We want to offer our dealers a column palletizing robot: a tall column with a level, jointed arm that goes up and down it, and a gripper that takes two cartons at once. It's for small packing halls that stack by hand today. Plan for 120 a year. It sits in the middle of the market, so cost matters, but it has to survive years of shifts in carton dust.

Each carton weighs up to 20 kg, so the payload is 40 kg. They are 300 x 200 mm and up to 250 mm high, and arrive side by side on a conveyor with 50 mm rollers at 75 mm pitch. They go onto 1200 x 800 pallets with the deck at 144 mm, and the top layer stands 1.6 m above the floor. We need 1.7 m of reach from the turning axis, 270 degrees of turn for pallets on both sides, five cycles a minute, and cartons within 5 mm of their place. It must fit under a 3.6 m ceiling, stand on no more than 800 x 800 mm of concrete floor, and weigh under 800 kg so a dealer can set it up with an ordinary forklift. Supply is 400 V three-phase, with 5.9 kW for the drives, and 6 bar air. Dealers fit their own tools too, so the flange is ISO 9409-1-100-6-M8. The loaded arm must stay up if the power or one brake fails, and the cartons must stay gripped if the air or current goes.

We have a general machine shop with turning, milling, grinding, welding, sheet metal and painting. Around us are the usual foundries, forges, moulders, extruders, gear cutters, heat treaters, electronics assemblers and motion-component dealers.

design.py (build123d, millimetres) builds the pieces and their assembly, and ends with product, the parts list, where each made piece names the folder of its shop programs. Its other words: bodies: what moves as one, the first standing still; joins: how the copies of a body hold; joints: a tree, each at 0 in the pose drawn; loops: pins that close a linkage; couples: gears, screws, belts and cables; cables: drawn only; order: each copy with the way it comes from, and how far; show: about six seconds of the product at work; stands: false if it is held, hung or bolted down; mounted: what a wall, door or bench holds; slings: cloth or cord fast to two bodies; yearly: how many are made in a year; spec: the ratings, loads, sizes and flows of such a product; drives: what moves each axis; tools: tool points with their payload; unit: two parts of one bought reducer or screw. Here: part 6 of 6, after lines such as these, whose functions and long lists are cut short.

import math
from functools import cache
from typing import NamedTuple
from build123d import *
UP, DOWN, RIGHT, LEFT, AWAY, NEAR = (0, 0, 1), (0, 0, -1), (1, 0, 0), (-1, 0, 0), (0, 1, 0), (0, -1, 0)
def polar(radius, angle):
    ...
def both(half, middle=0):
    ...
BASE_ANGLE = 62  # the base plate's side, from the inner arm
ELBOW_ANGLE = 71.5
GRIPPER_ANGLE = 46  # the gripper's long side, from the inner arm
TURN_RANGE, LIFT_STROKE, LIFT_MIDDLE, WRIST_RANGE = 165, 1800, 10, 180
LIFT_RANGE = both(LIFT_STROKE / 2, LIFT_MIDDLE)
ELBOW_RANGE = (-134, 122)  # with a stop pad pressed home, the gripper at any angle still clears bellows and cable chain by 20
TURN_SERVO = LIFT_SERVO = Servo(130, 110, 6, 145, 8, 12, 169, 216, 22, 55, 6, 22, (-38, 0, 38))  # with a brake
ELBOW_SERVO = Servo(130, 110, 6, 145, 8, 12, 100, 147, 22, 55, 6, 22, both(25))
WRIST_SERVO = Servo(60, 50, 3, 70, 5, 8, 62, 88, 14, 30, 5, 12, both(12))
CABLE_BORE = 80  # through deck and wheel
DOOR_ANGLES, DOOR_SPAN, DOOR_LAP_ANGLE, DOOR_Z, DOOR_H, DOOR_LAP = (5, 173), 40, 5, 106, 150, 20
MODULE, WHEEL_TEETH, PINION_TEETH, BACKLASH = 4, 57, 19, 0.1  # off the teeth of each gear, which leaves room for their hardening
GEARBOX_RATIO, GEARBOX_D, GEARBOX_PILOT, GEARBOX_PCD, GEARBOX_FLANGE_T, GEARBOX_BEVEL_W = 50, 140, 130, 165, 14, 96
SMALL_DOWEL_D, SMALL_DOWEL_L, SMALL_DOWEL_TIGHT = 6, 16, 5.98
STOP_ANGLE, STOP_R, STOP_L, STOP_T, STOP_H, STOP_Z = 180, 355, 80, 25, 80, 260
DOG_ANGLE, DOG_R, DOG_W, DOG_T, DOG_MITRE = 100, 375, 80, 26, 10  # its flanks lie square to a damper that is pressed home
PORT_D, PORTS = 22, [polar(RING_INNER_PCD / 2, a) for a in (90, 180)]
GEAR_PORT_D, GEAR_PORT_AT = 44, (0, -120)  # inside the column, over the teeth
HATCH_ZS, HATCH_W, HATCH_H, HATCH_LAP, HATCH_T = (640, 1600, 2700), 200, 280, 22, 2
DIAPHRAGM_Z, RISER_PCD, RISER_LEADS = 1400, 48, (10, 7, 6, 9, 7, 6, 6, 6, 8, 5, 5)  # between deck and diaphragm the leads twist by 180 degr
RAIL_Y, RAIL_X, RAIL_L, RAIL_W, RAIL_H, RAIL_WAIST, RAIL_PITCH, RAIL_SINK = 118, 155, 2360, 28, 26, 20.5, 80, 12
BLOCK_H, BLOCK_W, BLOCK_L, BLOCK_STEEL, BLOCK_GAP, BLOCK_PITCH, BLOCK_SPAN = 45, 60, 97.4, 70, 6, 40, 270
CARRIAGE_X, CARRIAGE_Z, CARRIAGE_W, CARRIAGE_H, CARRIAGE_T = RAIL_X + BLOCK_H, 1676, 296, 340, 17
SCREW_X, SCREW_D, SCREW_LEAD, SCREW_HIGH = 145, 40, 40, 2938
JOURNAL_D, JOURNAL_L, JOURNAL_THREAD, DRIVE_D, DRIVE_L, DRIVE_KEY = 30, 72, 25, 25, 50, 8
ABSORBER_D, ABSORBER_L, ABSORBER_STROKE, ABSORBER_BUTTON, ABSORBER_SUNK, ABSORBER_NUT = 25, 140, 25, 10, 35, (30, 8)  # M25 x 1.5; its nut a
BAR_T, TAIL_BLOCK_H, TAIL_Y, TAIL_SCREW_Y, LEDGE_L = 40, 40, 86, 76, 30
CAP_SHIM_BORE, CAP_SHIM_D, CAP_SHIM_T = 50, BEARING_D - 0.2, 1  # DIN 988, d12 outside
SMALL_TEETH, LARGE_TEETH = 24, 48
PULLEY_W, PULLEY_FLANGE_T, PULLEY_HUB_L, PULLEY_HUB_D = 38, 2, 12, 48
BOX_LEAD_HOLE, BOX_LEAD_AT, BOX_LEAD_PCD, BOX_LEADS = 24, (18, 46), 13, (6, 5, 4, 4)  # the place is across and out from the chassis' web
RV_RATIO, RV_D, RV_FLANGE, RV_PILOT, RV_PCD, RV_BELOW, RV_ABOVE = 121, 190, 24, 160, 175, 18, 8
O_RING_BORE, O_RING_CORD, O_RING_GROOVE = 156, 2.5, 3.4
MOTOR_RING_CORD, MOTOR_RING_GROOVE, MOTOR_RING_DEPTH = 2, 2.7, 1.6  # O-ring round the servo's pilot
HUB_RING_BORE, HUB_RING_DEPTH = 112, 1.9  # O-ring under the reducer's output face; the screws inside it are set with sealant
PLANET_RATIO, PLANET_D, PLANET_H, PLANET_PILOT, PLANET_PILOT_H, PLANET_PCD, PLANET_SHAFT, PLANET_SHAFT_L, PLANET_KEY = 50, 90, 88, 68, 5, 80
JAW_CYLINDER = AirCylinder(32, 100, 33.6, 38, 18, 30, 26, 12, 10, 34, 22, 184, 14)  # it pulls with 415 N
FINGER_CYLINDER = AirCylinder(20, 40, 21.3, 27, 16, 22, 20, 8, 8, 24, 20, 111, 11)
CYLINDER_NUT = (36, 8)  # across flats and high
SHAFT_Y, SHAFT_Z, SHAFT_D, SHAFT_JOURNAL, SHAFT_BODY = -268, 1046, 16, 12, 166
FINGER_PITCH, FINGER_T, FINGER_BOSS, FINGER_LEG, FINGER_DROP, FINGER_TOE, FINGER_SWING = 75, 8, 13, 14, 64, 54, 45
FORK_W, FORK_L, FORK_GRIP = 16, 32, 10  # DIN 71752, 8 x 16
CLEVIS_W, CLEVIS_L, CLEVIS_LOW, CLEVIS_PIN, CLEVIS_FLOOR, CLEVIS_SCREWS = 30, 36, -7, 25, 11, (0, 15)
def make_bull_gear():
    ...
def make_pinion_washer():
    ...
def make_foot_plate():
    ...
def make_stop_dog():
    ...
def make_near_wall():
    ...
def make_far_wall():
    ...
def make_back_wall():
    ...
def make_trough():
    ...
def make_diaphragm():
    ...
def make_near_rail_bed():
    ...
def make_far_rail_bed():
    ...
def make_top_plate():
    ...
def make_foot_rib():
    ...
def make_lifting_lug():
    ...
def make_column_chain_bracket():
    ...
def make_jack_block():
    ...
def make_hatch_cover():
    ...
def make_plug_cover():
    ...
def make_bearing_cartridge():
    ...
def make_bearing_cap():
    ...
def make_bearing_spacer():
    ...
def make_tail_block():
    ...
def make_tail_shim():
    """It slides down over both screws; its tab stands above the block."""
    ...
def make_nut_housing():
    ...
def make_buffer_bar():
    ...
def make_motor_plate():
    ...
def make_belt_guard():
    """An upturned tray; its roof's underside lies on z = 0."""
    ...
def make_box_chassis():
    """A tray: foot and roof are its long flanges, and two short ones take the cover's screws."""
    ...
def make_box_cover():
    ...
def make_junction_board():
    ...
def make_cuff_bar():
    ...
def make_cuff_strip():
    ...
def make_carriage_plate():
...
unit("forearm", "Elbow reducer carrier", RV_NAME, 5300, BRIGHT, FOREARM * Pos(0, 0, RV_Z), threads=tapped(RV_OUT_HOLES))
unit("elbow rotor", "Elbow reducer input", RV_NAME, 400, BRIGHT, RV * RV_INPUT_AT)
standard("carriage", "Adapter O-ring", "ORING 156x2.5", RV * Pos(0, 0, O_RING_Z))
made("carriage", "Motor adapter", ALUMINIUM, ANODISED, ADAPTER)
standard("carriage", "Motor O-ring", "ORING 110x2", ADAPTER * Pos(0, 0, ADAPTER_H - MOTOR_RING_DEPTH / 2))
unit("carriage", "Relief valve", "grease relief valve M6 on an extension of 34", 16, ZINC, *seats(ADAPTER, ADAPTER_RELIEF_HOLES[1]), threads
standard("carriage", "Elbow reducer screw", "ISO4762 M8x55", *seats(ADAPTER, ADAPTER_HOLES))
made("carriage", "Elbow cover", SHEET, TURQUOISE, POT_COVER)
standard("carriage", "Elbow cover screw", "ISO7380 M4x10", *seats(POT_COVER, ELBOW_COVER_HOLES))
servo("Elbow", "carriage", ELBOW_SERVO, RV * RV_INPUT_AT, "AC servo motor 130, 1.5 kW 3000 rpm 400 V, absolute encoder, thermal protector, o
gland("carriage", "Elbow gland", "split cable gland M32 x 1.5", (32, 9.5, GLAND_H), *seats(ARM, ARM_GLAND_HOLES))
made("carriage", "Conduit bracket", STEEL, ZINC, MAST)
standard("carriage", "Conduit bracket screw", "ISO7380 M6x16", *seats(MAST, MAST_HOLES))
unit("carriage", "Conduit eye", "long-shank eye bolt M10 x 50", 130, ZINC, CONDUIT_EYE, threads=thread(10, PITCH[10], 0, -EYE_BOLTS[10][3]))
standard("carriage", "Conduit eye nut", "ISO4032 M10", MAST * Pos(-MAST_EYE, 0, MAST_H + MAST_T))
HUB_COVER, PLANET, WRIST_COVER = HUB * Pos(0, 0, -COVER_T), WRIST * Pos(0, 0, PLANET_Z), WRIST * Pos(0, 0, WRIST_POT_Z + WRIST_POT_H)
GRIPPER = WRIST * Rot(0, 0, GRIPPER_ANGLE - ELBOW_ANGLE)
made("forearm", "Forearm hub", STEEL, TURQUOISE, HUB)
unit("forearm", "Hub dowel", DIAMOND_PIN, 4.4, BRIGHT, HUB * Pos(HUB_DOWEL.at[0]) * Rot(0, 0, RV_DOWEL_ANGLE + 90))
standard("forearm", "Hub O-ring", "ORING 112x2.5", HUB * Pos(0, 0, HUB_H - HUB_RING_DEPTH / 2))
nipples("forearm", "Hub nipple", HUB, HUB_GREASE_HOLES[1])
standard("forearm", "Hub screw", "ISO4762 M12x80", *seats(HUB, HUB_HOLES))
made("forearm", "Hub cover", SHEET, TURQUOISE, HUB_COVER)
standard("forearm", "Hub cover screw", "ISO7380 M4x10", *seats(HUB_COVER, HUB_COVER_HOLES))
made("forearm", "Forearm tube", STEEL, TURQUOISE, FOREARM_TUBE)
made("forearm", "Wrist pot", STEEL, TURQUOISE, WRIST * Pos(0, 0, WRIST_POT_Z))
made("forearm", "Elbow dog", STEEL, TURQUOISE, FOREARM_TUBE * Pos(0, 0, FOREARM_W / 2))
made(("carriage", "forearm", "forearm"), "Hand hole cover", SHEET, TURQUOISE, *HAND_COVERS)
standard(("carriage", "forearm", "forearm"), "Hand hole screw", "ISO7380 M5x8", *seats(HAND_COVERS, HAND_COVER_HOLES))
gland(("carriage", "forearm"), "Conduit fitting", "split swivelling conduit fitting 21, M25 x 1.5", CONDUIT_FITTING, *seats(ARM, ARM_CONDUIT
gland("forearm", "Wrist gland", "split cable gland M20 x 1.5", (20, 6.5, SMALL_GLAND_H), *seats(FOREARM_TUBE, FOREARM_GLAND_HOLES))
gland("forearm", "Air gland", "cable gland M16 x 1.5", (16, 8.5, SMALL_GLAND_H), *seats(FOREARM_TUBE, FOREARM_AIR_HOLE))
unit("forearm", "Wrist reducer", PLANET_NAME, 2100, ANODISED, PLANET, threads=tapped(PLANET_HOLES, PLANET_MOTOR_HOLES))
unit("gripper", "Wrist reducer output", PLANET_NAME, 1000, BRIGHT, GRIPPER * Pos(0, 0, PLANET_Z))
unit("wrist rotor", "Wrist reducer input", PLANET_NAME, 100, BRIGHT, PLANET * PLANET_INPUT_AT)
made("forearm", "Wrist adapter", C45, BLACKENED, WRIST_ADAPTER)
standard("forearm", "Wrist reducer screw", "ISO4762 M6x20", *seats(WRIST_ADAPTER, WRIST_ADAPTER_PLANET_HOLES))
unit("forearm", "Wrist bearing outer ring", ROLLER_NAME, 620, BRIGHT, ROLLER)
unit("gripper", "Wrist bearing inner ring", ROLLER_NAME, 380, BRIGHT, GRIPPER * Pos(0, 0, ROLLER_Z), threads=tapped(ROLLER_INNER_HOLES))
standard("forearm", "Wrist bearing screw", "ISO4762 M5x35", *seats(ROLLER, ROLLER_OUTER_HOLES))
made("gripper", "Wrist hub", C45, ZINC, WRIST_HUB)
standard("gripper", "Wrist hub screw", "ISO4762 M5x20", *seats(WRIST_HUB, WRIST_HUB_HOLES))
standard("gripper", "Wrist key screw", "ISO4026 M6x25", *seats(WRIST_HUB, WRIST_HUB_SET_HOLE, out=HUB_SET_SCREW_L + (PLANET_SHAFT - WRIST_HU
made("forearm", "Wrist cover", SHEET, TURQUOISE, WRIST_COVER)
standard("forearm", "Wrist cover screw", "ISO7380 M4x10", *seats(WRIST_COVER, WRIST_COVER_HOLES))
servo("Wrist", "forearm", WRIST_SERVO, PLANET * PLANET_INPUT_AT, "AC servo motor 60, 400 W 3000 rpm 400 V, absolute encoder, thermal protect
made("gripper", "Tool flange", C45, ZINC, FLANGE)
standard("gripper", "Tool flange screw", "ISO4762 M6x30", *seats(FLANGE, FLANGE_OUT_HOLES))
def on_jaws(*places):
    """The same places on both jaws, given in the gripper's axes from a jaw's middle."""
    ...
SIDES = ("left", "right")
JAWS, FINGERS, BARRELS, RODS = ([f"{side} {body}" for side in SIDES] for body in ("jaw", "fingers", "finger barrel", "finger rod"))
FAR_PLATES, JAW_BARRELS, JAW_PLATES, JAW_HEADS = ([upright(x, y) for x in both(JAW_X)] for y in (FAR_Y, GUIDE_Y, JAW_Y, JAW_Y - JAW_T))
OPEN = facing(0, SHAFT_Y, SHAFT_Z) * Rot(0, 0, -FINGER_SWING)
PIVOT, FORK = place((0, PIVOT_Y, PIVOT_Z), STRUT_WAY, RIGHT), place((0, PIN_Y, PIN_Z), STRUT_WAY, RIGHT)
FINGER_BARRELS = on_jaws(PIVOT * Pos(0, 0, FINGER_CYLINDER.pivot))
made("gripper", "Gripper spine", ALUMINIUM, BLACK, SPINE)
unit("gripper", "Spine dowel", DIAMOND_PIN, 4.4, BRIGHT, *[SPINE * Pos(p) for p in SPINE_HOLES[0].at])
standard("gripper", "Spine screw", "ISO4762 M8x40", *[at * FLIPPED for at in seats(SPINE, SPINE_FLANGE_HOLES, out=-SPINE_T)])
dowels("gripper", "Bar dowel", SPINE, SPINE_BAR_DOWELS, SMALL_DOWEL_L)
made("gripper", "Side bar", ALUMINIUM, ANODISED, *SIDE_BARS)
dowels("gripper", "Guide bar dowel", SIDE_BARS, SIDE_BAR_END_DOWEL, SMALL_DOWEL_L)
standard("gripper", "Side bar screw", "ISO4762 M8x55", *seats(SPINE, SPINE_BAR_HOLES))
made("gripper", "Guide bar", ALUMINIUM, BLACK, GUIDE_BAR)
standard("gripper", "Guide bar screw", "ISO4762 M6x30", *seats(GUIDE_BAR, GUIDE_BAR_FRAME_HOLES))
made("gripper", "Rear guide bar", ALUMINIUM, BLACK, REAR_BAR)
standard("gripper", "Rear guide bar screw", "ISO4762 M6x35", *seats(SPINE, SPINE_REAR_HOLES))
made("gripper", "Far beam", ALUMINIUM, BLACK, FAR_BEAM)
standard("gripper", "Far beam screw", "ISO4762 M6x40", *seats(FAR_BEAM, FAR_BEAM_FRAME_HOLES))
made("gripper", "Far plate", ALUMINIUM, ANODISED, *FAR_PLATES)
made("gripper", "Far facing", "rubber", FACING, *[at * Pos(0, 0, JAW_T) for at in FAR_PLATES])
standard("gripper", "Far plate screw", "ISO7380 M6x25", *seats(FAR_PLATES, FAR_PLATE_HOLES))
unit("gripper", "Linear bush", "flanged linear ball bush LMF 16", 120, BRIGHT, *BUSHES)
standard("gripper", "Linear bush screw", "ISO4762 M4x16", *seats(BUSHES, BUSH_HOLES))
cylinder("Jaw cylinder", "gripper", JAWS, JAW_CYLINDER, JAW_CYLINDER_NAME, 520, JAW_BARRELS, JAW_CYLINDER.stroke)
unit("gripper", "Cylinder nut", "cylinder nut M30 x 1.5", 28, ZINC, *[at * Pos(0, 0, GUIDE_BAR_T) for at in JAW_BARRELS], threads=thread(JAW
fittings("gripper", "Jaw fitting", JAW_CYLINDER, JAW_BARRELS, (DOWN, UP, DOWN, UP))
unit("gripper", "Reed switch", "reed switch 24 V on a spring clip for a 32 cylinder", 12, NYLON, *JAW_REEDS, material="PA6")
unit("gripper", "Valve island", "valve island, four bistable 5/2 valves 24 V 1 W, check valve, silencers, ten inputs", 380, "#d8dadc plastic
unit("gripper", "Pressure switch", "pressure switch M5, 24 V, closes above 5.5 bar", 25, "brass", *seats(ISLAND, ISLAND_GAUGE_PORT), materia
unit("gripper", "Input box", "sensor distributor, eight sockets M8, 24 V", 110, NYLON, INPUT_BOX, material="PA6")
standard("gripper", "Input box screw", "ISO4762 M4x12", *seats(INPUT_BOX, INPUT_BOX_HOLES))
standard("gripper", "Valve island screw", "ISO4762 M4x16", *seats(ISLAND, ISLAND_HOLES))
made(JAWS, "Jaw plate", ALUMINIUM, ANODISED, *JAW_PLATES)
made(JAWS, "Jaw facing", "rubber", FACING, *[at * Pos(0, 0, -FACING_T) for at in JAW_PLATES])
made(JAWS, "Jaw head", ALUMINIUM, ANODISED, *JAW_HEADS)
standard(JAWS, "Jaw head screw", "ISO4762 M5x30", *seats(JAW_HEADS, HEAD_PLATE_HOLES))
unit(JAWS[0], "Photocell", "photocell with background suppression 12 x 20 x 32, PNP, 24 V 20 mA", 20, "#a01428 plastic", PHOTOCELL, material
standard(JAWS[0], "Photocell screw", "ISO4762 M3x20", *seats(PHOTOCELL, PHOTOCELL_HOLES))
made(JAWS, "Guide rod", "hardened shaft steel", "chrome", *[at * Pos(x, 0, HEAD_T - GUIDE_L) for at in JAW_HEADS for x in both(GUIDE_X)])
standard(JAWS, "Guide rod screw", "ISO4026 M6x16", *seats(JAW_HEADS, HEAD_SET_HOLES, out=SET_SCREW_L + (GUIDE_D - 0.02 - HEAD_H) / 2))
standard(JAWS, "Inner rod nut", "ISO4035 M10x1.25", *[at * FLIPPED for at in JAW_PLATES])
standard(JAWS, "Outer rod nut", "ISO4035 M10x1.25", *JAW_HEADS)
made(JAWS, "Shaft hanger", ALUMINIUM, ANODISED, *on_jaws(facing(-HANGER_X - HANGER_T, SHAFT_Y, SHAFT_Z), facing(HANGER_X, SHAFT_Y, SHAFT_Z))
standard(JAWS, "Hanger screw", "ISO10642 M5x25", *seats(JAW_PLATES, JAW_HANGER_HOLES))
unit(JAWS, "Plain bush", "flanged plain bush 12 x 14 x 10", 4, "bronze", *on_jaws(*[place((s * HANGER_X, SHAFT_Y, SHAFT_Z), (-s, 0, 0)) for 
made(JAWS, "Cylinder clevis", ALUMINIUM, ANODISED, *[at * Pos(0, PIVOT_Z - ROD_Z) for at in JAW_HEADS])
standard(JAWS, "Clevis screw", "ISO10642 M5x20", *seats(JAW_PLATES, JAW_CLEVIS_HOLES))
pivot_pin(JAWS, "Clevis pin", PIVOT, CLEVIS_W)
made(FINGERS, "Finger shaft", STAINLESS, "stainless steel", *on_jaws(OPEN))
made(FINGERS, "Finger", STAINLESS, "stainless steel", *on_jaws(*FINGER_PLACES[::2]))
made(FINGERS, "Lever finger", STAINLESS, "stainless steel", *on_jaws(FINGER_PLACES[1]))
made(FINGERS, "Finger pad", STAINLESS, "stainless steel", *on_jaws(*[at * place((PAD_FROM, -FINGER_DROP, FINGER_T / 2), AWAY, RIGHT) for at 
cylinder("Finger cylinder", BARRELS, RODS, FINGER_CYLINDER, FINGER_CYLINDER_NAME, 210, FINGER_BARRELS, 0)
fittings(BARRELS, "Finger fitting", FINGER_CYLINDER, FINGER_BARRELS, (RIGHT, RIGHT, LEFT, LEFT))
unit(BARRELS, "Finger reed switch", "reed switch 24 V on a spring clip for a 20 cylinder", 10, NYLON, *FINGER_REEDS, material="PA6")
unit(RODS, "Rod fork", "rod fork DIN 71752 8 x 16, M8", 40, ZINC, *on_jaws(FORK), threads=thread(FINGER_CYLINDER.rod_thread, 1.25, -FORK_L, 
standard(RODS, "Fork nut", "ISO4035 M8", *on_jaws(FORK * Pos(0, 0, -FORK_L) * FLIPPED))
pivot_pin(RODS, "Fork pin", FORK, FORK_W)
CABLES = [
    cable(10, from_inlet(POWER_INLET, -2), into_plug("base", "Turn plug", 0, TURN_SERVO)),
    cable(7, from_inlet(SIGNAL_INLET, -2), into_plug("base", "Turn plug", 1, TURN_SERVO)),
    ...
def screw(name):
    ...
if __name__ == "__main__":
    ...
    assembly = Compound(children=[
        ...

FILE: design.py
        AT["Pinion washer"][0] * make_pinion_washer(),  # Pinion washer-1
        AT["Pinion screw"][0] * screw("Pinion screw"),  # Pinion screw-1
        AT["Slewing inner ring"][0] * make_slewing_inner_ring(),  # Slewing inner ring-1
        *[at * make_dowel() for at in AT["Ring dowel"]],  # Ring dowel
        *[at * screw("Ring screw") for at in AT["Ring screw"]],  # Ring screw
        *[at * make_bellows() for at in AT["Bellows"]],  # Bellows
        AT["Cable chain"][0] * make_cable_chain(),  # Cable chain-1
        *[at * make_cuff_bar() for at in AT["Cuff bar"]],  # Cuff bar
        *[at * screw("Cuff bar screw") for at in AT["Cuff bar screw"]],  # Cuff bar screw
        *[at * make_cuff_strip() for at in AT["Cuff strip"]],  # Cuff strip
        *[at * screw("Bellows screw") for at in AT["Bellows screw"]],  # Bellows screw
        *[at * screw("Chain screw") for at in AT["Chain screw"]],  # Chain screw
        *[at * make_grommet() for at in AT["Grommet"]],  # Grommet
        AT["Slewing outer ring"][0] * make_slewing_outer_ring(),  # Slewing outer ring-1
        AT["Foot plate"][0] * make_foot_plate(),  # Foot plate-1
        *[at * make_dowel() for at in AT["Foot dowel"]],  # Foot dowel
        *[at * screw("Foot screw") for at in AT["Foot screw"]],  # Foot screw
        *[at * make_rubber_plug(PORT_D) for at in AT["Port plug"]],  # Port plug
        AT["Gear port plug"][0] * make_rubber_plug(GEAR_PORT_D),  # Gear port plug-1
        AT["Bull gear"][0] * make_bull_gear(),  # Bull gear-1
        *[at * make_dowel() for at in AT["Bull gear dowel"]],  # Bull gear dowel
        *[at * screw("Bull gear screw") for at in AT["Bull gear screw"]],  # Bull gear screw
        AT["Stop dog"][0] * make_stop_dog(),  # Stop dog-1
        AT["Near wall"][0] * make_near_wall(),  # Near wall-1
        AT["Far wall"][0] * make_far_wall(),  # Far wall-1
        AT["Back wall"][0] * make_back_wall(),  # Back wall-1
        AT["Trough"][0] * make_trough(),  # Trough-1
        *[at * make_gland(*GLANDS["Brake gland"]) for at in AT["Brake gland"]],  # Brake gland
        AT["Diaphragm"][0] * make_diaphragm(),  # Diaphragm-1
        *[at * make_rubber_plug(CABLE_BORE, RISER_PCD, RISER_LEADS) for at in AT["Cable clamp"]],  # Cable clamp
        AT["Near rail bed"][0] * make_near_rail_bed(),  # Near rail bed-1
        AT["Far rail bed"][0] * make_far_rail_bed(),  # Far rail bed-1
        AT["Top plate"][0] * make_top_plate(),  # Top plate-1
        *[at * make_foot_rib() for at in AT["Foot rib"]],  # Foot rib
        *[at * make_lifting_lug() for at in AT["Lifting lug"]],  # Lifting lug
        AT["Column chain bracket"][0] * make_column_chain_bracket(),  # Column chain bracket-1
        *[at * make_jack_block() for at in AT["Jack block"]],  # Jack block
        *[at * make_hatch_cover() for at in AT["Hatch cover"]],  # Hatch cover
        *[at * screw("Hatch screw") for at in AT["Hatch screw"]],  # Hatch screw
        AT["Plug cover"][0] * make_plug_cover(),  # Plug cover-1
        *[at * screw("Plug cover screw") for at in AT["Plug cover screw"]],  # Plug cover screw
        *[at * make_eye_bolt(16) for at in AT["Lifting eye"]],  # Lifting eye
        *[at * make_rail() for at in AT["Rail"]],  # Rail
        *[at * make_dowel() for at in AT["Datum dowel"]],  # Datum dowel
        *[at * screw("Rail screw") for at in AT["Rail screw"]],  # Rail screw
        *[at * make_guide_block() for at in AT["Guide block"]],  # Guide block
        *[at * make_grease_nipple() for at in AT["Block nipple"]],  # Block nipple
        AT["Ball screw"][0] * make_ball_screw(),  # Ball screw-1
        AT["Ball nut"][0] * make_ball_nut(),  # Ball nut-1
        AT["Nut housing"][0] * make_nut_housing(),  # Nut housing-1
        *[at * make_dowel() for at in AT["Nut housing dowel"]],  # Nut housing dowel
        *[at * screw("Ball nut screw") for at in AT["Ball nut screw"]],  # Ball nut screw
        AT["Catch nut"][0] * make_catch_nut(),  # Catch nut-1
        *[at * screw("Catch nut screw") for at in AT["Catch nut screw"]],  # Catch nut screw
        *[at * make_bearing_inner_ring() for at in AT["Fixed bearing inner ring"]],  # Fixed bearing inner ring
        *[at * make_bearing_outer_ring() for at in AT["Fixed bearing outer ring"]],  # Fixed bearing outer ring
        AT["Bearing spacer"][0] * make_bearing_spacer(),  # Bearing spacer-1
        AT["Lock nut"][0] * make_lock_nut(),  # Lock nut-1
        AT["Bearing cartridge"][0] * make_bearing_cartridge(),  # Bearing cartridge-1
        AT["Bearing shim"][0] * make_washer(CAP_SHIM_BORE, CAP_SHIM_D, CAP_SHIM_T),  # Bearing shim-1
        AT["Bearing cap"][0] * make_bearing_cap(),  # Bearing cap-1
        *[at * screw("Bearing cap screw") for at in AT["Bearing cap screw"]],  # Bearing cap screw
        AT["Tail bearing inner ring"][0] * make_bearing_inner_ring(),  # Tail bearing inner ring-1
        AT["Tail bearing outer ring"][0] * make_bearing_outer_ring(),  # Tail bearing outer ring-1
        AT["Circlip"][0] * make_circlip(JOURNAL_D),  # Circlip-1
        AT["Tail block"][0] * make_tail_block(),  # Tail block-1
        *[at * screw("Tail block screw") for at in AT["Tail block screw"]],  # Tail block screw
        *[at * make_tail_shim() for at in AT["Tail shim"]],  # Tail shim
        *[at * make_dowel(length=LEDGE_L) for at in AT["Ledge dowel"]],  # Ledge dowel
        AT["Screw brake"][0] * make_brake_case(),  # Screw brake-1
        AT["Screw brake rotor"][0] * make_brake_rotor(),  # Screw brake rotor-1
        *[at * screw("Screw brake screw") for at in AT["Screw brake screw"]],  # Screw brake screw
        AT["Brake circlip"][0] * make_circlip(DRIVE_D),  # Brake circlip-1
        AT["Encoder magnet"][0] * make_encoder_magnet(),  # Encoder magnet-1
        AT["Magnet nut"][0] * make_nut(6, 10, 3.2),  # Magnet nut-1
        AT["Screw encoder"][0] * make_screw_encoder(),  # Screw encoder-1
        *[at * screw("Screw encoder screw") for at in AT["Screw encoder screw"]],  # Screw encoder screw
        AT["Buffer bar"][0] * make_buffer_bar(),  # Buffer bar-1
        *[at * screw("Buffer bar screw") for at in AT["Buffer bar screw"]],  # Buffer bar screw
        *[at * make_shock_absorber() for at in AT["Lift buffer"]],  # Lift buffer
        *[at * make_nut(ABSORBER_D, *ABSORBER_NUT) for at in AT["Lift buffer nut"]],  # Lift buffer nut
        *[at * make_proximity_switch() for at in AT["Limit switch"]],  # Limit switch
        *[at * make_nut(12, 18, 6) for at in AT["Limit switch nut"]],  # Limit switch nut
        AT["Motor plate"][0] * make_motor_plate(),  # Motor plate-1
        *[at * make_washer(10.5, 20, 2) for at in AT["Motor plate washer"]],  # Motor plate washer
        *[at * screw("Motor plate screw") for at in AT["Motor plate screw"]],  # Motor plate screw
        *[at * screw("Jack screw") for at in AT["Jack screw"]],  # Jack screw
        AT["Lift servo"][0] * make_servo_case(LIFT_SERVO),  # Lift servo-1
        AT["Lift rotor"][0] * make_servo_rotor(LIFT_SERVO),  # Lift rotor-1
        *[at * screw("Lift servo screw") for at in AT["Lift servo screw"]],  # Lift servo screw
        *[at * make_servo_plug(LIFT_SERVO.socket, angled=True) for at in AT["Lift plug"]],  # Lift plug
        AT["Small pulley"][0] * make_pulley(SMALL_TEETH, LIFT_SERVO.shaft, LIFT_SERVO.key, -PULLEY_HUB_L, 2),  # Small pulley-1
        AT["Large pulley"][0] * make_pulley(LARGE_TEETH, DRIVE_D, DRIVE_KEY, PULLEY_W, 1),  # Large pulley-1
        *[at * screw("Pulley screw") for at in AT["Pulley screw"]],  # Pulley screw
        AT["Belt"][0] * make_belt(),  # Belt-1
        *[at * make_standoff(*GUARD_STANDOFF) for at in AT["Guard standoff"]],  # Guard standoff
        AT["Belt guard"][0] * make_belt_guard(),  # Belt guard-1
        *[at * screw("Guard screw") for at in AT["Guard screw"]],  # Guard screw
        AT["Box chassis"][0] * make_box_chassis(),  # Box chassis-1
        *[at * screw("Box foot screw") for at in AT["Box foot screw"]],  # Box foot screw
        AT["Box cable clamp"][0] * make_rubber_plug(BOX_LEAD_HOLE, BOX_LEAD_PCD, BOX_LEADS),  # Box cable clamp-1
        *[at * make_standoff(*BOARD_STANDOFF) for at in AT["Board standoff"]],  # Board standoff
        AT["Junction board"][0] * make_junction_board(),  # Junction board-1
        *[at * screw("Board screw") for at in AT["Board screw"]],  # Board screw
        AT["Box cover"][0] * make_box_cover(),  # Box cover-1
        *[at * screw("Box cover screw") for at in AT["Box cover screw"]],  # Box cover screw
        AT["Carriage plate"][0] * make_carriage_plate(),  # Carriage plate-1
        *[at * screw("Guide block screw") for at in AT["Guide block screw"]],  # Guide block screw
        *[at * screw("Nut housing screw") for at in AT["Nut housing screw"]],  # Nut housing screw
        AT["Arm tube"][0] * make_arm_tube(),  # Arm tube-1
        *[at * make_arm_rib() for at in AT["Arm rib"]],  # Arm rib
        AT["Arm chain bracket"][0] * make_arm_chain_bracket(),  # Arm chain bracket-1
        AT["Elbow pot"][0] * make_elbow_pot(),  # Elbow pot-1
        AT["Elbow wedge"][0] * make_elbow_wedge(),  # Elbow wedge-1
        *[at * make_elbow_pad() for at in AT["Elbow pad"]],  # Elbow pad
        *[at * screw("Elbow pad screw") for at in AT["Elbow pad screw"]],  # Elbow pad screw
        AT["Elbow reducer"][0] * make_rv_case(),  # Elbow reducer-1
        AT["Elbow reducer carrier"][0] * make_rv_carrier(),  # Elbow reducer carrier-1
        AT["Elbow reducer input"][0] * make_rv_input(),  # Elbow reducer input-1
        AT["Adapter O-ring"][0] * make_o_ring(O_RING_BORE, O_RING_CORD),  # Adapter O-ring-1
        AT["Motor adapter"][0] * make_motor_adapter(),  # Motor adapter-1
        AT["Motor O-ring"][0] * make_o_ring(ELBOW_SERVO.pilot, MOTOR_RING_CORD),  # Motor O-ring-1
        AT["Relief valve"][0] * make_relief_valve(),  # Relief valve-1
        *[at * screw("Elbow reducer screw") for at in AT["Elbow reducer screw"]],  # Elbow reducer screw
        AT["Elbow cover"][0] * make_elbow_cover(),  # Elbow cover-1
        *[at * screw("Elbow cover screw") for at in AT["Elbow cover screw"]],  # Elbow cover screw
        AT["Elbow servo"][0] * make_servo_case(ELBOW_SERVO),  # Elbow servo-1
        AT["Elbow rotor"][0] * make_servo_rotor(ELBOW_SERVO),  # Elbow rotor-1
        *[at * screw("Elbow servo screw") for at in AT["Elbow servo screw"]],  # Elbow servo screw
        *[at * make_servo_plug(ELBOW_SERVO.socket) for at in AT["Elbow plug"]],  # Elbow plug
        *[at * make_gland(*GLANDS["Elbow gland"]) for at in AT["Elbow gland"]],  # Elbow gland
        AT["Conduit bracket"][0] * make_conduit_bracket(),  # Conduit bracket-1
        *[at * screw("Conduit bracket screw") for at in AT["Conduit bracket screw"]],  # Conduit bracket screw
        AT["Conduit eye"][0] * make_eye_bolt(10),  # Conduit eye-1
        AT["Conduit eye nut"][0] * make_nut(10, 16, 8.4),  # Conduit eye nut-1
        AT["Forearm hub"][0] * make_forearm_hub(),  # Forearm hub-1
        AT["Hub dowel"][0] * make_diamond_pin(),  # Hub dowel-1
        AT["Hub O-ring"][0] * make_o_ring(HUB_RING_BORE, O_RING_CORD),  # Hub O-ring-1
        AT["Hub nipple"][0] * make_grease_nipple(),  # Hub nipple-1
        *[at * screw("Hub screw") for at in AT["Hub screw"]],  # Hub screw
        AT["Hub cover"][0] * make_hub_cover(),  # Hub cover-1
        *[at * screw("Hub cover screw") for at in AT["Hub cover screw"]],  # Hub cover screw
        AT["Forearm tube"][0] * make_forearm_tube(),  # Forearm tube-1
        AT["Wrist pot"][0] * make_wrist_pot(),  # Wrist pot-1
        AT["Elbow dog"][0] * make_elbow_dog(),  # Elbow dog-1
        *[at * make_hand_hole_cover() for at in AT["Hand hole cover"]],  # Hand hole cover

        *[at * screw("Hand hole screw") for at in AT["Hand hole screw"]],  # Hand hole screw
        *[at * make_gland(*GLANDS["Conduit fitting"]) for at in AT["Conduit fitting"]],  # Conduit fitting
        *[at * make_gland(*GLANDS["Wrist gland"]) for at in AT["Wrist gland"]],  # Wrist gland
        AT["Air gland"][0] * make_gland(*GLANDS["Air gland"]),  # Air gland-1
        AT["Wrist reducer"][0] * make_wrist_reducer_case(),  # Wrist reducer-1
        AT["Wrist reducer output"][0] * make_wrist_reducer_output(),  # Wrist reducer output-1
        AT["Wrist reducer input"][0] * make_wrist_reducer_input(),  # Wrist reducer input-1
        AT["Wrist adapter"][0] * make_wrist_adapter(),  # Wrist adapter-1
        *[at * screw("Wrist reducer screw") for at in AT["Wrist reducer screw"]],  # Wrist reducer screw
        AT["Wrist bearing outer ring"][0] * make_roller_outer_ring(),  # Wrist bearing outer ring-1
        AT["Wrist bearing inner ring"][0] * make_roller_inner_ring(),  # Wrist bearing inner ring-1
        *[at * screw("Wrist bearing screw") for at in AT["Wrist bearing screw"]],  # Wrist bearing screw
        AT["Wrist hub"][0] * make_wrist_hub(),  # Wrist hub-1
        *[at * screw("Wrist hub screw") for at in AT["Wrist hub screw"]],  # Wrist hub screw
        AT["Wrist key screw"][0] * screw("Wrist key screw"),  # Wrist key screw-1
        AT["Wrist cover"][0] * make_wrist_cover(),  # Wrist cover-1
        *[at * screw("Wrist cover screw") for at in AT["Wrist cover screw"]],  # Wrist cover screw
        AT["Wrist servo"][0] * make_servo_case(WRIST_SERVO),  # Wrist servo-1
        AT["Wrist rotor"][0] * make_servo_rotor(WRIST_SERVO),  # Wrist rotor-1
        *[at * screw("Wrist servo screw") for at in AT["Wrist servo screw"]],  # Wrist servo screw
        *[at * make_servo_plug(WRIST_SERVO.socket) for at in AT["Wrist plug"]],  # Wrist plug
        AT["Tool flange"][0] * make_tool_flange(),  # Tool flange-1
        *[at * screw("Tool flange screw") for at in AT["Tool flange screw"]],  # Tool flange screw
        AT["Gripper spine"][0] * make_gripper_spine(),  # Gripper spine-1
        AT["Spine dowel"][0] * make_diamond_pin(),  # Spine dowel-1
        *[at * screw("Spine screw") for at in AT["Spine screw"]],  # Spine screw
        *[at * make_dowel(SMALL_DOWEL_D, SMALL_DOWEL_L) for at in AT["Bar dowel"]],  # Bar dowel
        *[at * make_side_bar() for at in AT["Side bar"]],  # Side bar
        *[at * make_dowel(SMALL_DOWEL_D, SMALL_DOWEL_L) for at in AT["Guide bar dowel"]],  # Guide bar dowel
        *[at * screw("Side bar screw") for at in AT["Side bar screw"]],  # Side bar screw
        AT["Guide bar"][0] * make_guide_bar(),  # Guide bar-1
        *[at * screw("Guide bar screw") for at in AT["Guide bar screw"]],  # Guide bar screw
        AT["Rear guide bar"][0] * make_rear_guide_bar(),  # Rear guide bar-1
        *[at * screw("Rear guide bar screw") for at in AT["Rear guide bar screw"]],  # Rear guide bar screw
        AT["Far beam"][0] * make_far_beam(),  # Far beam-1
        *[at * screw("Far beam screw") for at in AT["Far beam screw"]],  # Far beam screw
        *[at * make_far_plate() for at in AT["Far plate"]],  # Far plate
        *[at * make_far_facing() for at in AT["Far facing"]],  # Far facing
        *[at * screw("Far plate screw") for at in AT["Far plate screw"]],  # Far plate screw
        *[at * make_linear_bush() for at in AT["Linear bush"]],  # Linear bush
        *[at * screw("Linear bush screw") for at in AT["Linear bush screw"]],  # Linear bush screw
        *[at * make_cylinder_barrel(JAW_CYLINDER) for at in AT["Jaw cylinder"]],  # Jaw cylinder
        *[at * make_cylinder_rod(JAW_CYLINDER) for at in AT["Jaw cylinder rod"]],  # Jaw cylinder rod
        *[at * make_nut(JAW_CYLINDER.nose, *CYLINDER_NUT) for at in AT["Cylinder nut"]],  # Cylinder nut
        *[at * make_air_fitting() for at in AT["Jaw fitting"]],  # Jaw fitting
        *[at * make_reed_switch(JAW_CYLINDER) for at in AT["Reed switch"]],  # Reed switch
        AT["Valve island"][0] * make_valve_island(),  # Valve island-1
        AT["Pressure switch"][0] * make_pressure_switch(),  # Pressure switch-1
        AT["Input box"][0] * make_input_box(),  # Input box-1
        *[at * screw("Input box screw") for at in AT["Input box screw"]],  # Input box screw
        *[at * screw("Valve island screw") for at in AT["Valve island screw"]],  # Valve island screw
        *[at * make_jaw_plate() for at in AT["Jaw plate"]],  # Jaw plate
        *[at * make_jaw_facing() for at in AT["Jaw facing"]],  # Jaw facing
        *[at * make_jaw_head() for at in AT["Jaw head"]],  # Jaw head
        *[at * screw("Jaw head screw") for at in AT["Jaw head screw"]],  # Jaw head screw
        AT["Photocell"][0] * make_photocell(),  # Photocell-1
        *[at * screw("Photocell screw") for at in AT["Photocell screw"]],  # Photocell screw
        *[at * make_guide_rod() for at in AT["Guide rod"]],  # Guide rod
        *[at * screw("Guide rod screw") for at in AT["Guide rod screw"]],  # Guide rod screw
        *[at * make_nut(10, 16, 5) for at in AT["Inner rod nut"]],  # Inner rod nut
        *[at * make_nut(10, 16, 5) for at in AT["Outer rod nut"]],  # Outer rod nut
        *[at * make_shaft_hanger() for at in AT["Shaft hanger"]],  # Shaft hanger
        *[at * screw("Hanger screw") for at in AT["Hanger screw"]],  # Hanger screw
        *[at * make_plain_bush() for at in AT["Plain bush"]],  # Plain bush
        *[at * make_cylinder_clevis() for at in AT["Cylinder clevis"]],  # Cylinder clevis
        *[at * screw("Clevis screw") for at in AT["Clevis screw"]],  # Clevis screw
        *[at * make_shoulder_screw(CLEVIS_W) for at in AT["Clevis pin"]],  # Clevis pin
        *[at * make_nylon_nut() for at in AT["Clevis pin nut"]],  # Clevis pin nut
        *[at * make_finger_shaft() for at in AT["Finger shaft"]],  # Finger shaft
        *[at * make_finger() for at in AT["Finger"]],  # Finger
        *[at * make_lever_finger() for at in AT["Lever finger"]],  # Lever finger
        *[at * make_finger_pad() for at in AT["Finger pad"]],  # Finger pad
        *[at * make_cylinder_barrel(FINGER_CYLINDER) for at in AT["Finger cylinder"]],  # Finger cylinder
        *[at * make_cylinder_rod(FINGER_CYLINDER) for at in AT["Finger cylinder rod"]],  # Finger cylinder rod
        *[at * make_air_fitting() for at in AT["Finger fitting"]],  # Finger fitting
        *[at * make_reed_switch(FINGER_CYLINDER) for at in AT["Finger reed switch"]],  # Finger reed switch
        *[at * make_rod_fork() for at in AT["Rod fork"]],  # Rod fork
        *[at * make_nut(8, 13, 4) for at in AT["Fork nut"]],  # Fork nut
        *[at * make_shoulder_screw(FORK_W) for at in AT["Fork pin"]],  # Fork pin
        *[at * make_nylon_nut() for at in AT["Fork pin nut"]],  # Fork pin nut
    ])


# ================================================================ joins, joints and order
def copies(*names):
    return [f"{name}-{k + 1}" for name in names for k in range(len(AT[name]))]


def joined(how, name, *others):
    """Joins each copy of a piece to its share of the other pieces' copies."""
    return [[copy, f"{other}-{k * len(AT[other]) // len(AT[name]) + 1}", how] for other in others for k, copy in enumerate(copies(name))]


def fit(*names, way=UP, travel=150, only=None):
    """Steps that bring pieces in, one kind after the other, each from the way given in its own axes."""
    steps = []
    for name in names:
        ways = {}
        for k, (copy, at) in enumerate(zip(copies(name), AT[name])):
            if only is None or k in only(len(AT[name])):
                ways.setdefault(tuple(heading(at, way)), []).append(copy)
        steps += [{"put": group, "from": list(direction), "travel": travel} for direction, group in ways.items()]
    return steps


def together(members, way, travel=150):
    return [{"put": members, "from": list(way), "travel": travel}]


def aside(name, steps, way, travel):
    """A group that is built on the bench, and then put in."""
    return [{"group": name, "steps": steps}, *together([f"@{name}"], way, travel)]


def by_hatch(name, first):
    """Pieces that a hand brings in through the column's nearest hatch; first is their way out of their seat."""
    steps = []
    for copy, at in zip(copies(name), AT[name]):
        x, y, z = at.position + Vector(first)
        steps.append({"put": [copy], "path": [list(first), [-x, 0, 0], [0, -y, min(HATCH_ZS, key=lambda hatch: abs(hatch - z)) - z], [-250, 0, 0]]})
    return steps


def share(side):
    return lambda count: range(side * count // 2, (side + 1) * count // 2)


def fit_servo(axis, travel=250):
    return together(copies(f"{axis} servo", f"{axis} rotor"), heading(AT[f"{axis} servo"][0], DOWN), travel) + fit(f"{axis} servo screw", travel=220)


def fit_jaw(side):
    n, mine, across, out = side + 1, share(side), heading(GRIPPER, RIGHT), heading(GRIPPER, NEAR)
    comb = fit("Finger shaft", "Lever finger", only=mine) + fit("Finger", way=DOWN, only=lambda _: [2 * side]) + fit("Finger", only=lambda _: [2 * side + 1]) + fit("Finger pad", travel=20, only=mine)
    for k, way in ((2 * side, DOWN), (2 * side + 1, UP)):
        comb += fit("Plain bush", way=DOWN, only=lambda _: [k]) + fit("Shaft hanger", way=way, only=lambda _: [k])
    strut = together([f"Finger cylinder-{n}", f"Finger cylinder rod-{n}"], UP) + fit("Fork nut", "Rod fork", way=UP, only=mine) + fit("Finger fitting", only=mine)
    strut += fit("Finger reed switch", way=AWAY, travel=28, only=mine)
    strut[1]["from"] = strut[2]["from"]
    jaw = [
        *fit("Jaw facing", "Jaw plate", "Jaw head", "Jaw head screw", "Guide rod", "Guide rod screw", "Cylinder clevis", "Clevis screw", only=mine),
        *aside(f"{SIDES[side]} fingers", comb, out, 150), *fit("Hanger screw", only=mine),
        *aside(f"{SIDES[side]} strut", strut, out, 150), *fit("Clevis pin", "Clevis pin nut", "Fork pin", "Fork pin nut", travel=45, only=mine),
    ]
    return aside(f"{SIDES[side]} jaw", jaw, out, 260)


def hinge(name, on, frame, axis=UP, **more):
    return {"name": name, "type": "hinge", "on": on, "moves": name, "at": spot(frame), "axis": heading(frame, axis), **more}


def slide(name, on, frame, axis, travel, **more):
    return hinge(name, on, frame, axis, type="slide", range=list(travel), **more)


def drive(joint, by, rated, peak, speed, **more):
    return {"joint": joint, "by": by, "rated": rated, "peak": peak, "speed": speed, **more}


def pose(turn, lift, elbow, wrist, seconds):
    return {"move": {"turn": turn, "lift": lift, "elbow": elbow, "wrist": wrist}, "seconds": seconds}


def grip(shut):
    return {"move": {**{jaw: shut * JAW_CYLINDER.stroke for jaw in JAWS}, **{rod: shut * FINGER_CYLINDER.stroke for rod in RODS}}, "seconds": 0.5}

# Welds are MAG fillets on steel and TIG on the fingers, the outer ones on their inner side only. Each weldment is stress relieved, and the column is
# straightened to 0.3 over its length; then the seats of ring, gearbox, rails, blocks, cartridge and reducers are finished, and their holes made in jigs. Stop dog
# and jack blocks are welded on last. Screws and plain nuts in the drives and on the moving links are set with thread locker.
JOINS = [
    *joined("weld", "Drum", "Base plate", "Deck"), *joined("weld", "Base gusset", "Base plate", "Drum"), *joined("weld", "Stop shelf", "Drum", "Stop bar"),
    *[join for name in ("Near wall", "Far wall", "Back wall", "Trough") for join in joined("weld", name, "Foot plate", "Top plate")],
    *joined("weld", "Back wall", "Near wall", "Far wall"), *joined("weld", "Diaphragm", "Near wall", "Far wall", "Trough"),
    *joined("weld", "Near rail bed", "Near wall", "Trough"), *joined("weld", "Far rail bed", "Far wall", "Trough"),
    *joined("weld", "Foot rib", "Foot plate"), *joined("weld", "Stop dog", "Foot plate"), *joined("weld", "Jack block", "Top plate"), *joined("weld", "Column chain bracket", "Far wall"),
    *[[copy, ("Near wall-1", "Far wall-1")[k % 2], "weld"] for k, copy in enumerate(copies("Foot rib", "Lifting lug"))],
    *joined("weld", "Arm tube", "Carriage plate", "Elbow pot", "Arm chain bracket", "Elbow wedge"), *joined("weld", "Arm rib", "Carriage plate", "Arm tube"),
    *joined("weld", "Forearm tube", "Forearm hub", "Wrist pot"), *joined("weld", "Elbow dog", "Forearm hub", "Forearm tube"),
    *joined("weld", "Finger", "Finger shaft"), *joined("weld", "Lever finger", "Finger shaft"),
    *[[pad, finger, "weld"] for pad, finger in zip(copies("Finger pad"), ("Finger-1", "Lever finger-1", "Finger-2", "Finger-3", "Lever finger-2", "Finger-4"))],
    *joined("press", "Foot dowel", "Slewing outer ring"), *joined("press", "Hub dowel", "Forearm hub"), *joined("press", "Spine dowel", "Gripper spine"),
    *joined("press", "Bull gear dowel", "Foot plate"), *joined("press", "Nut housing dowel", "Carriage plate"), *joined("press", "Ring dowel", "Slewing inner ring"),
    *joined("press", "Bar dowel", "Gripper spine"), *joined("press", "Guide bar dowel", "Side bar"), *joined("glue", "Jaw facing", "Jaw plate"), *joined("glue", "Far facing", "Far plate"),
    ["Ledge dowel-1", "Near rail bed-1", "press"], ["Ledge dowel-2", "Far rail bed-1", "press"], *joined("press", "Datum dowel", "Near rail bed"),
    *joined("press", "Plain bush", "Shaft hanger"), *joined("press", "Tail bearing inner ring", "Ball screw"), *joined("press", "Fixed bearing inner ring", "Ball screw"),
    *joined("snap", "Circlip", "Ball screw"), *joined("snap", "Brake circlip", "Ball screw"), *joined("snap", "Reed switch", "Jaw cylinder"), *joined("snap", "Finger reed switch", "Finger cylinder"),
    ["Grommet-1", "Far wall-1", "press"], ["Grommet-2", "Arm tube-1", "press"], ["Cable clamp-1", "Deck-1", "press"], ["Cable clamp-2", "Diaphragm-1", "press"],
    *joined("press", "Box cable clamp", "Top plate"), *joined("press", "Port plug", "Foot plate"), *joined("press", "Gear port plug", "Foot plate"),
]

ORDER = [
    *fit("Base plate", "Drum", "Deck", travel=300), *fit("Base gusset", "Stop shelf", "Stop bar", way=RIGHT), *fit("Gear nozzle", "Gear nipple"),
    *aside("turning drive", together(copies("Turn gearbox", "Turn gearbox output", "Turn gearbox input"), UP) + fit("Gearbox eccentric") + fit_servo("Turn") + fit("Turn plug"), DOWN, 400),
    *fit("Gearbox screw", "Pinion", "Pinion washer", "Pinion screw"), *fit("Anchor", travel=350),
    *fit("Turn buffer", "Power inlet", "Signal inlet", "Inlet screw", "Air inlet", "Earth screw", "Earth tag", "Earth washer", "Earth nut"),
    *fit("Switch bracket", way=RIGHT), *fit("Switch bracket screw", "Home switch", "Home switch nut", "Home switch gland", travel=70),
    # The dowels are pressed in on the bench, with the anvil under the ring that takes them, so that no force goes through the balls
    *aside("slewing ring", together(copies("Slewing outer ring", "Slewing inner ring"), UP) + fit("Ring dowel", "Foot dowel"), UP, 150),
    *fit("Ring screw"), *fit("Cable clamp", only=share(0)),
    *aside("column", [
        *fit("Foot plate", "Trough", "Near rail bed", "Far rail bed", "Near wall"), *fit("Far wall", way=DOWN), *fit("Diaphragm", way=LEFT), *fit("Top plate", "Back wall"),
        *fit("Foot rib", "Lifting lug", "Column chain bracket", way=RIGHT), *fit("Jack block"), *fit("Stop dog", way=DOWN),
        *fit("Bull gear dowel"), *fit("Bull gear", way=DOWN), *fit("Bull gear screw", "Lifting eye", "Datum dowel", "Rail", "Rail screw"),
        {"put": ["Cable clamp-2"], "path": [[0, 0, HATCH_ZS[1] - DIAPHRAGM_Z], [-250, 0, 0]]},
        *[{"put": [f"Guide block-{k}" for k in pair], "path": [[0, 0, -(RAIL_L + BLOCK_L + sign * BLOCK_SPAN) / 2 - 10], [100, 0, 0]]} for pair, sign in (((2, 4), 1), ((1, 3), -1))],
        *fit("Block nipple", travel=30),
        {"group": "ball screw", "steps": [
            *together(copies("Ball screw", "Ball nut"), UP), *fit("Nut housing", way=DOWN, travel=1200), *fit("Ball nut screw", travel=60),
            *fit("Catch nut", way=DOWN, travel=1200), *fit("Catch nut screw"),
            *together(copies("Tail bearing inner ring", "Tail bearing outer ring"), DOWN), *fit("Circlip", "Tail block", way=DOWN),
        ]},
        {"put": ["@ball screw"], "path": [[0, 0, -130], [200, 0, 0]]}, *fit("Ledge dowel", "Bearing cartridge"),
        *[step for k in (1, 2) for step in together([f"Fixed bearing inner ring-{k}", f"Fixed bearing outer ring-{k}"], UP)],
        *fit("Bearing spacer", "Lock nut", "Bearing shim", "Bearing cap"), *by_hatch("Limit switch", (-70, 0, 0)), *by_hatch("Limit switch nut", (-70, 0, 0)),
        *by_hatch("Brake gland", (0, 30, 0)), *by_hatch("Gear port plug", (0, 0, 30)),
        *fit("Buffer bar", "Buffer bar screw", "Lift buffer", "Lift buffer nut"),
    ], UP, 150),
    *[{"put": [copy for copy, at in zip(copies("Foot screw"), AT["Foot screw"]) if (at.position.Y > 1) == (side > 0)], "path": [[0, 0, 60], [0, 600 * side, 0]]} for side in both(1)],
    *aside("inner arm", [
        *fit("Carriage plate"), *fit("Arm tube", "Elbow pot", "Arm chain bracket", way=RIGHT), *fit("Arm rib", way=AWAY), *fit("Elbow wedge", way=DOWN), *fit("Nut housing dowel", "Elbow pad", "Elbow pad screw"),
        *together(copies("Elbow reducer", "Elbow reducer carrier", "Elbow reducer input"), UP), *fit("Adapter O-ring", "Motor adapter", "Motor O-ring", "Elbow reducer screw", "Relief valve", "Elbow cover", "Elbow cover screw"),
        *fit_servo("Elbow"), *fit("Elbow gland", "Elbow plug"),
        *aside("conduit guide", fit("Conduit bracket", "Conduit eye", "Conduit eye nut"), heading(MAST, RIGHT), 300), *fit("Conduit bracket screw"),
    ], RIGHT, 150),
    *fit("Guide block screw", "Nut housing screw"),
    # Until the screw's brake is on, the arm hangs from the crane: let down, its nut sets the tail block, and drawn up, the cartridge
    *fit("Tail shim", way=AWAY, travel=45), *fit("Tail block screw", "Bearing cap screw"),
    *together(copies("Screw brake", "Screw brake rotor"), DOWN), *fit("Screw brake screw"), *fit("Brake circlip", way=DOWN),
    *aside("magnet", fit("Encoder magnet") + fit("Magnet nut", way=DOWN), DOWN, 150), *fit("Screw encoder", way=DOWN), *fit("Screw encoder screw"),
    *aside("lift drive", fit("Motor plate") + fit_servo("Lift") + fit("Small pulley") + fit("Pulley screw", only=share(0)), UP, 300),
    *fit("Large pulley"), *fit("Pulley screw", only=share(1)), {"put": ["Belt-1"], "in_place": "wound"},
    *fit("Jack screw", "Motor plate washer", "Motor plate screw", "Guard standoff", "Belt guard", "Guard screw", "Lift plug", "Plug cover", "Plug cover screw"),
    *fit("Box chassis", way=AWAY), *fit("Box foot screw", "Box cable clamp", "Board standoff", "Junction board", "Board screw", "Box cover", "Box cover screw"),
    *aside("forearm", [
        *fit("Forearm tube", "Forearm hub", "Wrist pot", "Elbow dog", "Hub dowel", "Hub O-ring"),
        *aside("wrist gearing", fit("Wrist adapter") + together(copies("Wrist reducer", "Wrist reducer output", "Wrist reducer input"), UP) + fit("Wrist reducer screw"), DOWN, 200),
        *together(copies("Wrist bearing outer ring", "Wrist bearing inner ring"), DOWN), *fit("Wrist hub", way=DOWN), *fit("Wrist hub screw", "Wrist bearing screw", "Wrist key screw"),
        *fit("Wrist cover", "Wrist cover screw"), *fit_servo("Wrist"), *fit("Wrist gland", "Air gland", "Wrist plug"), *fit("Tool flange", way=DOWN), *fit("Tool flange screw"),
    ], DOWN, 200),
    *fit("Hub screw", "Hub nipple", travel=220), *fit("Hub cover", way=DOWN), *fit("Hub cover screw", "Conduit fitting"),
    *aside("gripper", [
        *fit("Gripper spine", "Spine dowel", "Bar dowel"), *fit("Side bar", way=DOWN), *fit("Rear guide bar", way=NEAR), *fit("Side bar screw", "Rear guide bar screw", "Guide bar dowel"),
        *fit("Guide bar", "Guide bar screw", "Linear bush", "Linear bush screw"),
        *[step for k in (1, 2) for step in together([f"Jaw cylinder-{k}", f"Jaw cylinder rod-{k}"], heading(GRIPPER, AWAY), 300)],
        *fit("Cylinder nut"), *fit("Reed switch", way=AWAY, travel=28, only=lambda count: range(0, count, 2)),
        {"put": copies("Reed switch")[1::2], "path": [[40 * v for v in heading(GRIPPER, AWAY)], [0, 0, 28], [150 * v for v in heading(GRIPPER, AWAY)]]},
        *fit("Jaw fitting", "Valve island", "Valve island screw", "Pressure switch", "Input box", "Input box screw"),
        *aside("far jaws", fit("Far beam", "Far plate", "Far facing", "Far plate screw"), heading(GRIPPER, AWAY), 100), *fit("Far beam screw"),
        *fit("Inner rod nut", way=DOWN), *fit_jaw(0), *fit_jaw(1), *fit("Outer rod nut", "Photocell", "Photocell screw"),
    ], DOWN, 200),
    *fit("Spine screw"), *fit("Grommet", travel=30), *fit("Cuff bar", way=RIGHT), *fit("Cuff bar screw", travel=50),
    *together(["Cable chain-1"], AWAY), *fit("Chain screw"), *fit("Bellows", way=RIGHT), *fit("Cuff strip", "Bellows screw", "Hatch cover", "Hatch screw", "Hand hole cover", "Hand hole screw"),
    *[{"put": [copy], "path": [[*polar(12, BASE_ANGLE + a), 0], [0, 0, 18], [*polar(200, BASE_ANGLE + a), 0]]} for copy, a in zip(copies("Drum cover"), DOOR_ANGLES)],
    *fit("Drum cover screw", travel=25), *fit("Port plug", travel=30),
]

TURN_MIDDLE = BASE_ANGLE + STOP_ANGLE - 180 - DOG_ANGLE
WRIST_MIDDLE = ELBOW_ANGLE - GRIPPER_ANGLE - 90  # the gripper lies across the forearm: from there its leads are slack both ways
PAYLOAD = 40  # two cartons of 20 kg

product = {
    "name": "Column palletizing robot",
    "yearly": 120,
    "pieces": PIECES,
    "bodies": BODIES,
    "joins": JOINS,

    "joints": [
        hinge("turn", "base", WORLD, moves="column", range=list(both(TURN_RANGE, TURN_MIDDLE))),
        hinge("turn pinion", "base", GEARBOX),
        hinge("turn rotor", "base", GEARBOX * GEARBOX_INPUT_AT),
        slide("lift", "column", Pos(RAIL_X, 0, CARRIAGE_Z), UP, LIFT_RANGE, moves="carriage"),
        hinge("lift screw", "column", SCREW_TOP),
        hinge("lift rotor", "column", MOTOR_PLATE),
        hinge("elbow", "carriage", RV, moves="forearm", range=[end - ELBOW_ANGLE for end in ELBOW_RANGE]),
        hinge("elbow rotor", "carriage", RV),
        hinge("wrist", "forearm", PLANET, moves="gripper", range=list(both(WRIST_RANGE, WRIST_MIDDLE))),
        hinge("wrist rotor", "forearm", PLANET),
        *[slide(jaw, "gripper", at, DOWN, (0, JAW_CYLINDER.stroke)) for jaw, at in zip(JAWS, JAW_BARRELS)],
        *[hinge(fingers, jaw, at, range=[0, FINGER_SWING]) for fingers, jaw, at in zip(FINGERS, JAWS, on_jaws(OPEN))],
        *[hinge(barrel, jaw, at, RIGHT, range=[-3, 3]) for barrel, jaw, at in zip(BARRELS, JAWS, on_jaws(PIVOT))],
        *[slide(rod, barrel, at, UP, (0, FINGER_CYLINDER.stroke)) for rod, barrel, at in zip(RODS, BARRELS, FINGER_BARRELS)],
    ],
    "loops": [{"between": [rod, fingers], "at": spot(at), "axis": heading(at, RIGHT)} for rod, fingers, at in zip(RODS, FINGERS, on_jaws(FORK))],
    "couples": [
        {"follows": "turn pinion", "drive": "turn", "ratio": -WHEEL_TEETH / PINION_TEETH, "between": ["Pinion-1", "Bull gear-1"]},
        {"follows": "turn rotor", "drive": "turn pinion", "ratio": GEARBOX_RATIO, "between": ["Turn gearbox input-1", "Turn gearbox output-1"], "unit": True},
        {"follows": "lift screw", "drive": "lift", "ratio": -360 / SCREW_LEAD, "between": ["Ball screw-1", "Ball nut-1"], "unit": True},
        {"follows": "lift rotor", "drive": "lift screw", "between": ["Small pulley-1", "Large pulley-1"], "belt": "Belt-1"},
        {"follows": "elbow rotor", "drive": "elbow", "ratio": RV_RATIO, "between": ["Elbow reducer input-1", "Elbow reducer carrier-1"], "unit": True},
        {"follows": "wrist rotor", "drive": "wrist", "ratio": PLANET_RATIO, "between": ["Wrist reducer input-1", "Wrist reducer output-1"], "unit": True},
    ],
    "drives": [
        drive("turn", copies("Turn servo", "Turn rotor"), 1150, 1500, 80, brake=True),  # 9.55 N m x 150; the peak is held to the gearbox's side load; the brake stops the loaded arm in 13 degrees
        drive("lift", copies("Lift servo", "Lift rotor"), 2600, 6500, 600, brake=True),  # 9.55 N m x 2 on a lead of 40; either brake alone holds the full load
        drive("elbow", copies("Elbow servo", "Elbow rotor"), 410, 1000, 148),  # 4.8 N m x 121, held to the reducer's ratings
        drive("wrist", copies("Wrist servo", "Wrist rotor"), 57, 170, 300),  # 1.27 N m x 50
        # A cylinder has no rated and peak force: these are its pull and its push at 6 bar
        *[drive(jaw, [f"Jaw cylinder-{k}", f"Jaw cylinder rod-{k}"], 415, 483, 200) for k, jaw in enumerate(JAWS, 1)],
        *[drive(rod, [f"Finger cylinder-{k}", f"Finger cylinder rod-{k}"], 158, 188, 100) for k, rod in enumerate(RODS, 1)],
    ],
    "tools": [{"on": "Gripper spine-1", "at": spot(GRIPPER, (0, 0, SHAFT_Z + 80)), "payload_kg": PAYLOAD}],
    "slings": [[copy, "column", "carriage"] for copy in copies("Bellows", "Cable chain")],
    "cables": CABLES,
    "order": ORDER,
    "show": [pose(0, -330, 0, 0, 0.8), grip(1), pose(0, 250, 0, 0, 1), pose(-100, 520, -150, 100, 1.8), pose(-100, 200, -150, 100, 0.7), grip(0), pose(0, 0, 0, 0, 1.7)],
    "stands": False,
    "mounted": ["Base plate-1", *copies("Anchor")],
    "spec": {"grams": 700000, "volts": 400, "watts": 5900, "mates": [["Tool flange-1", "PCD 100"]]},
}
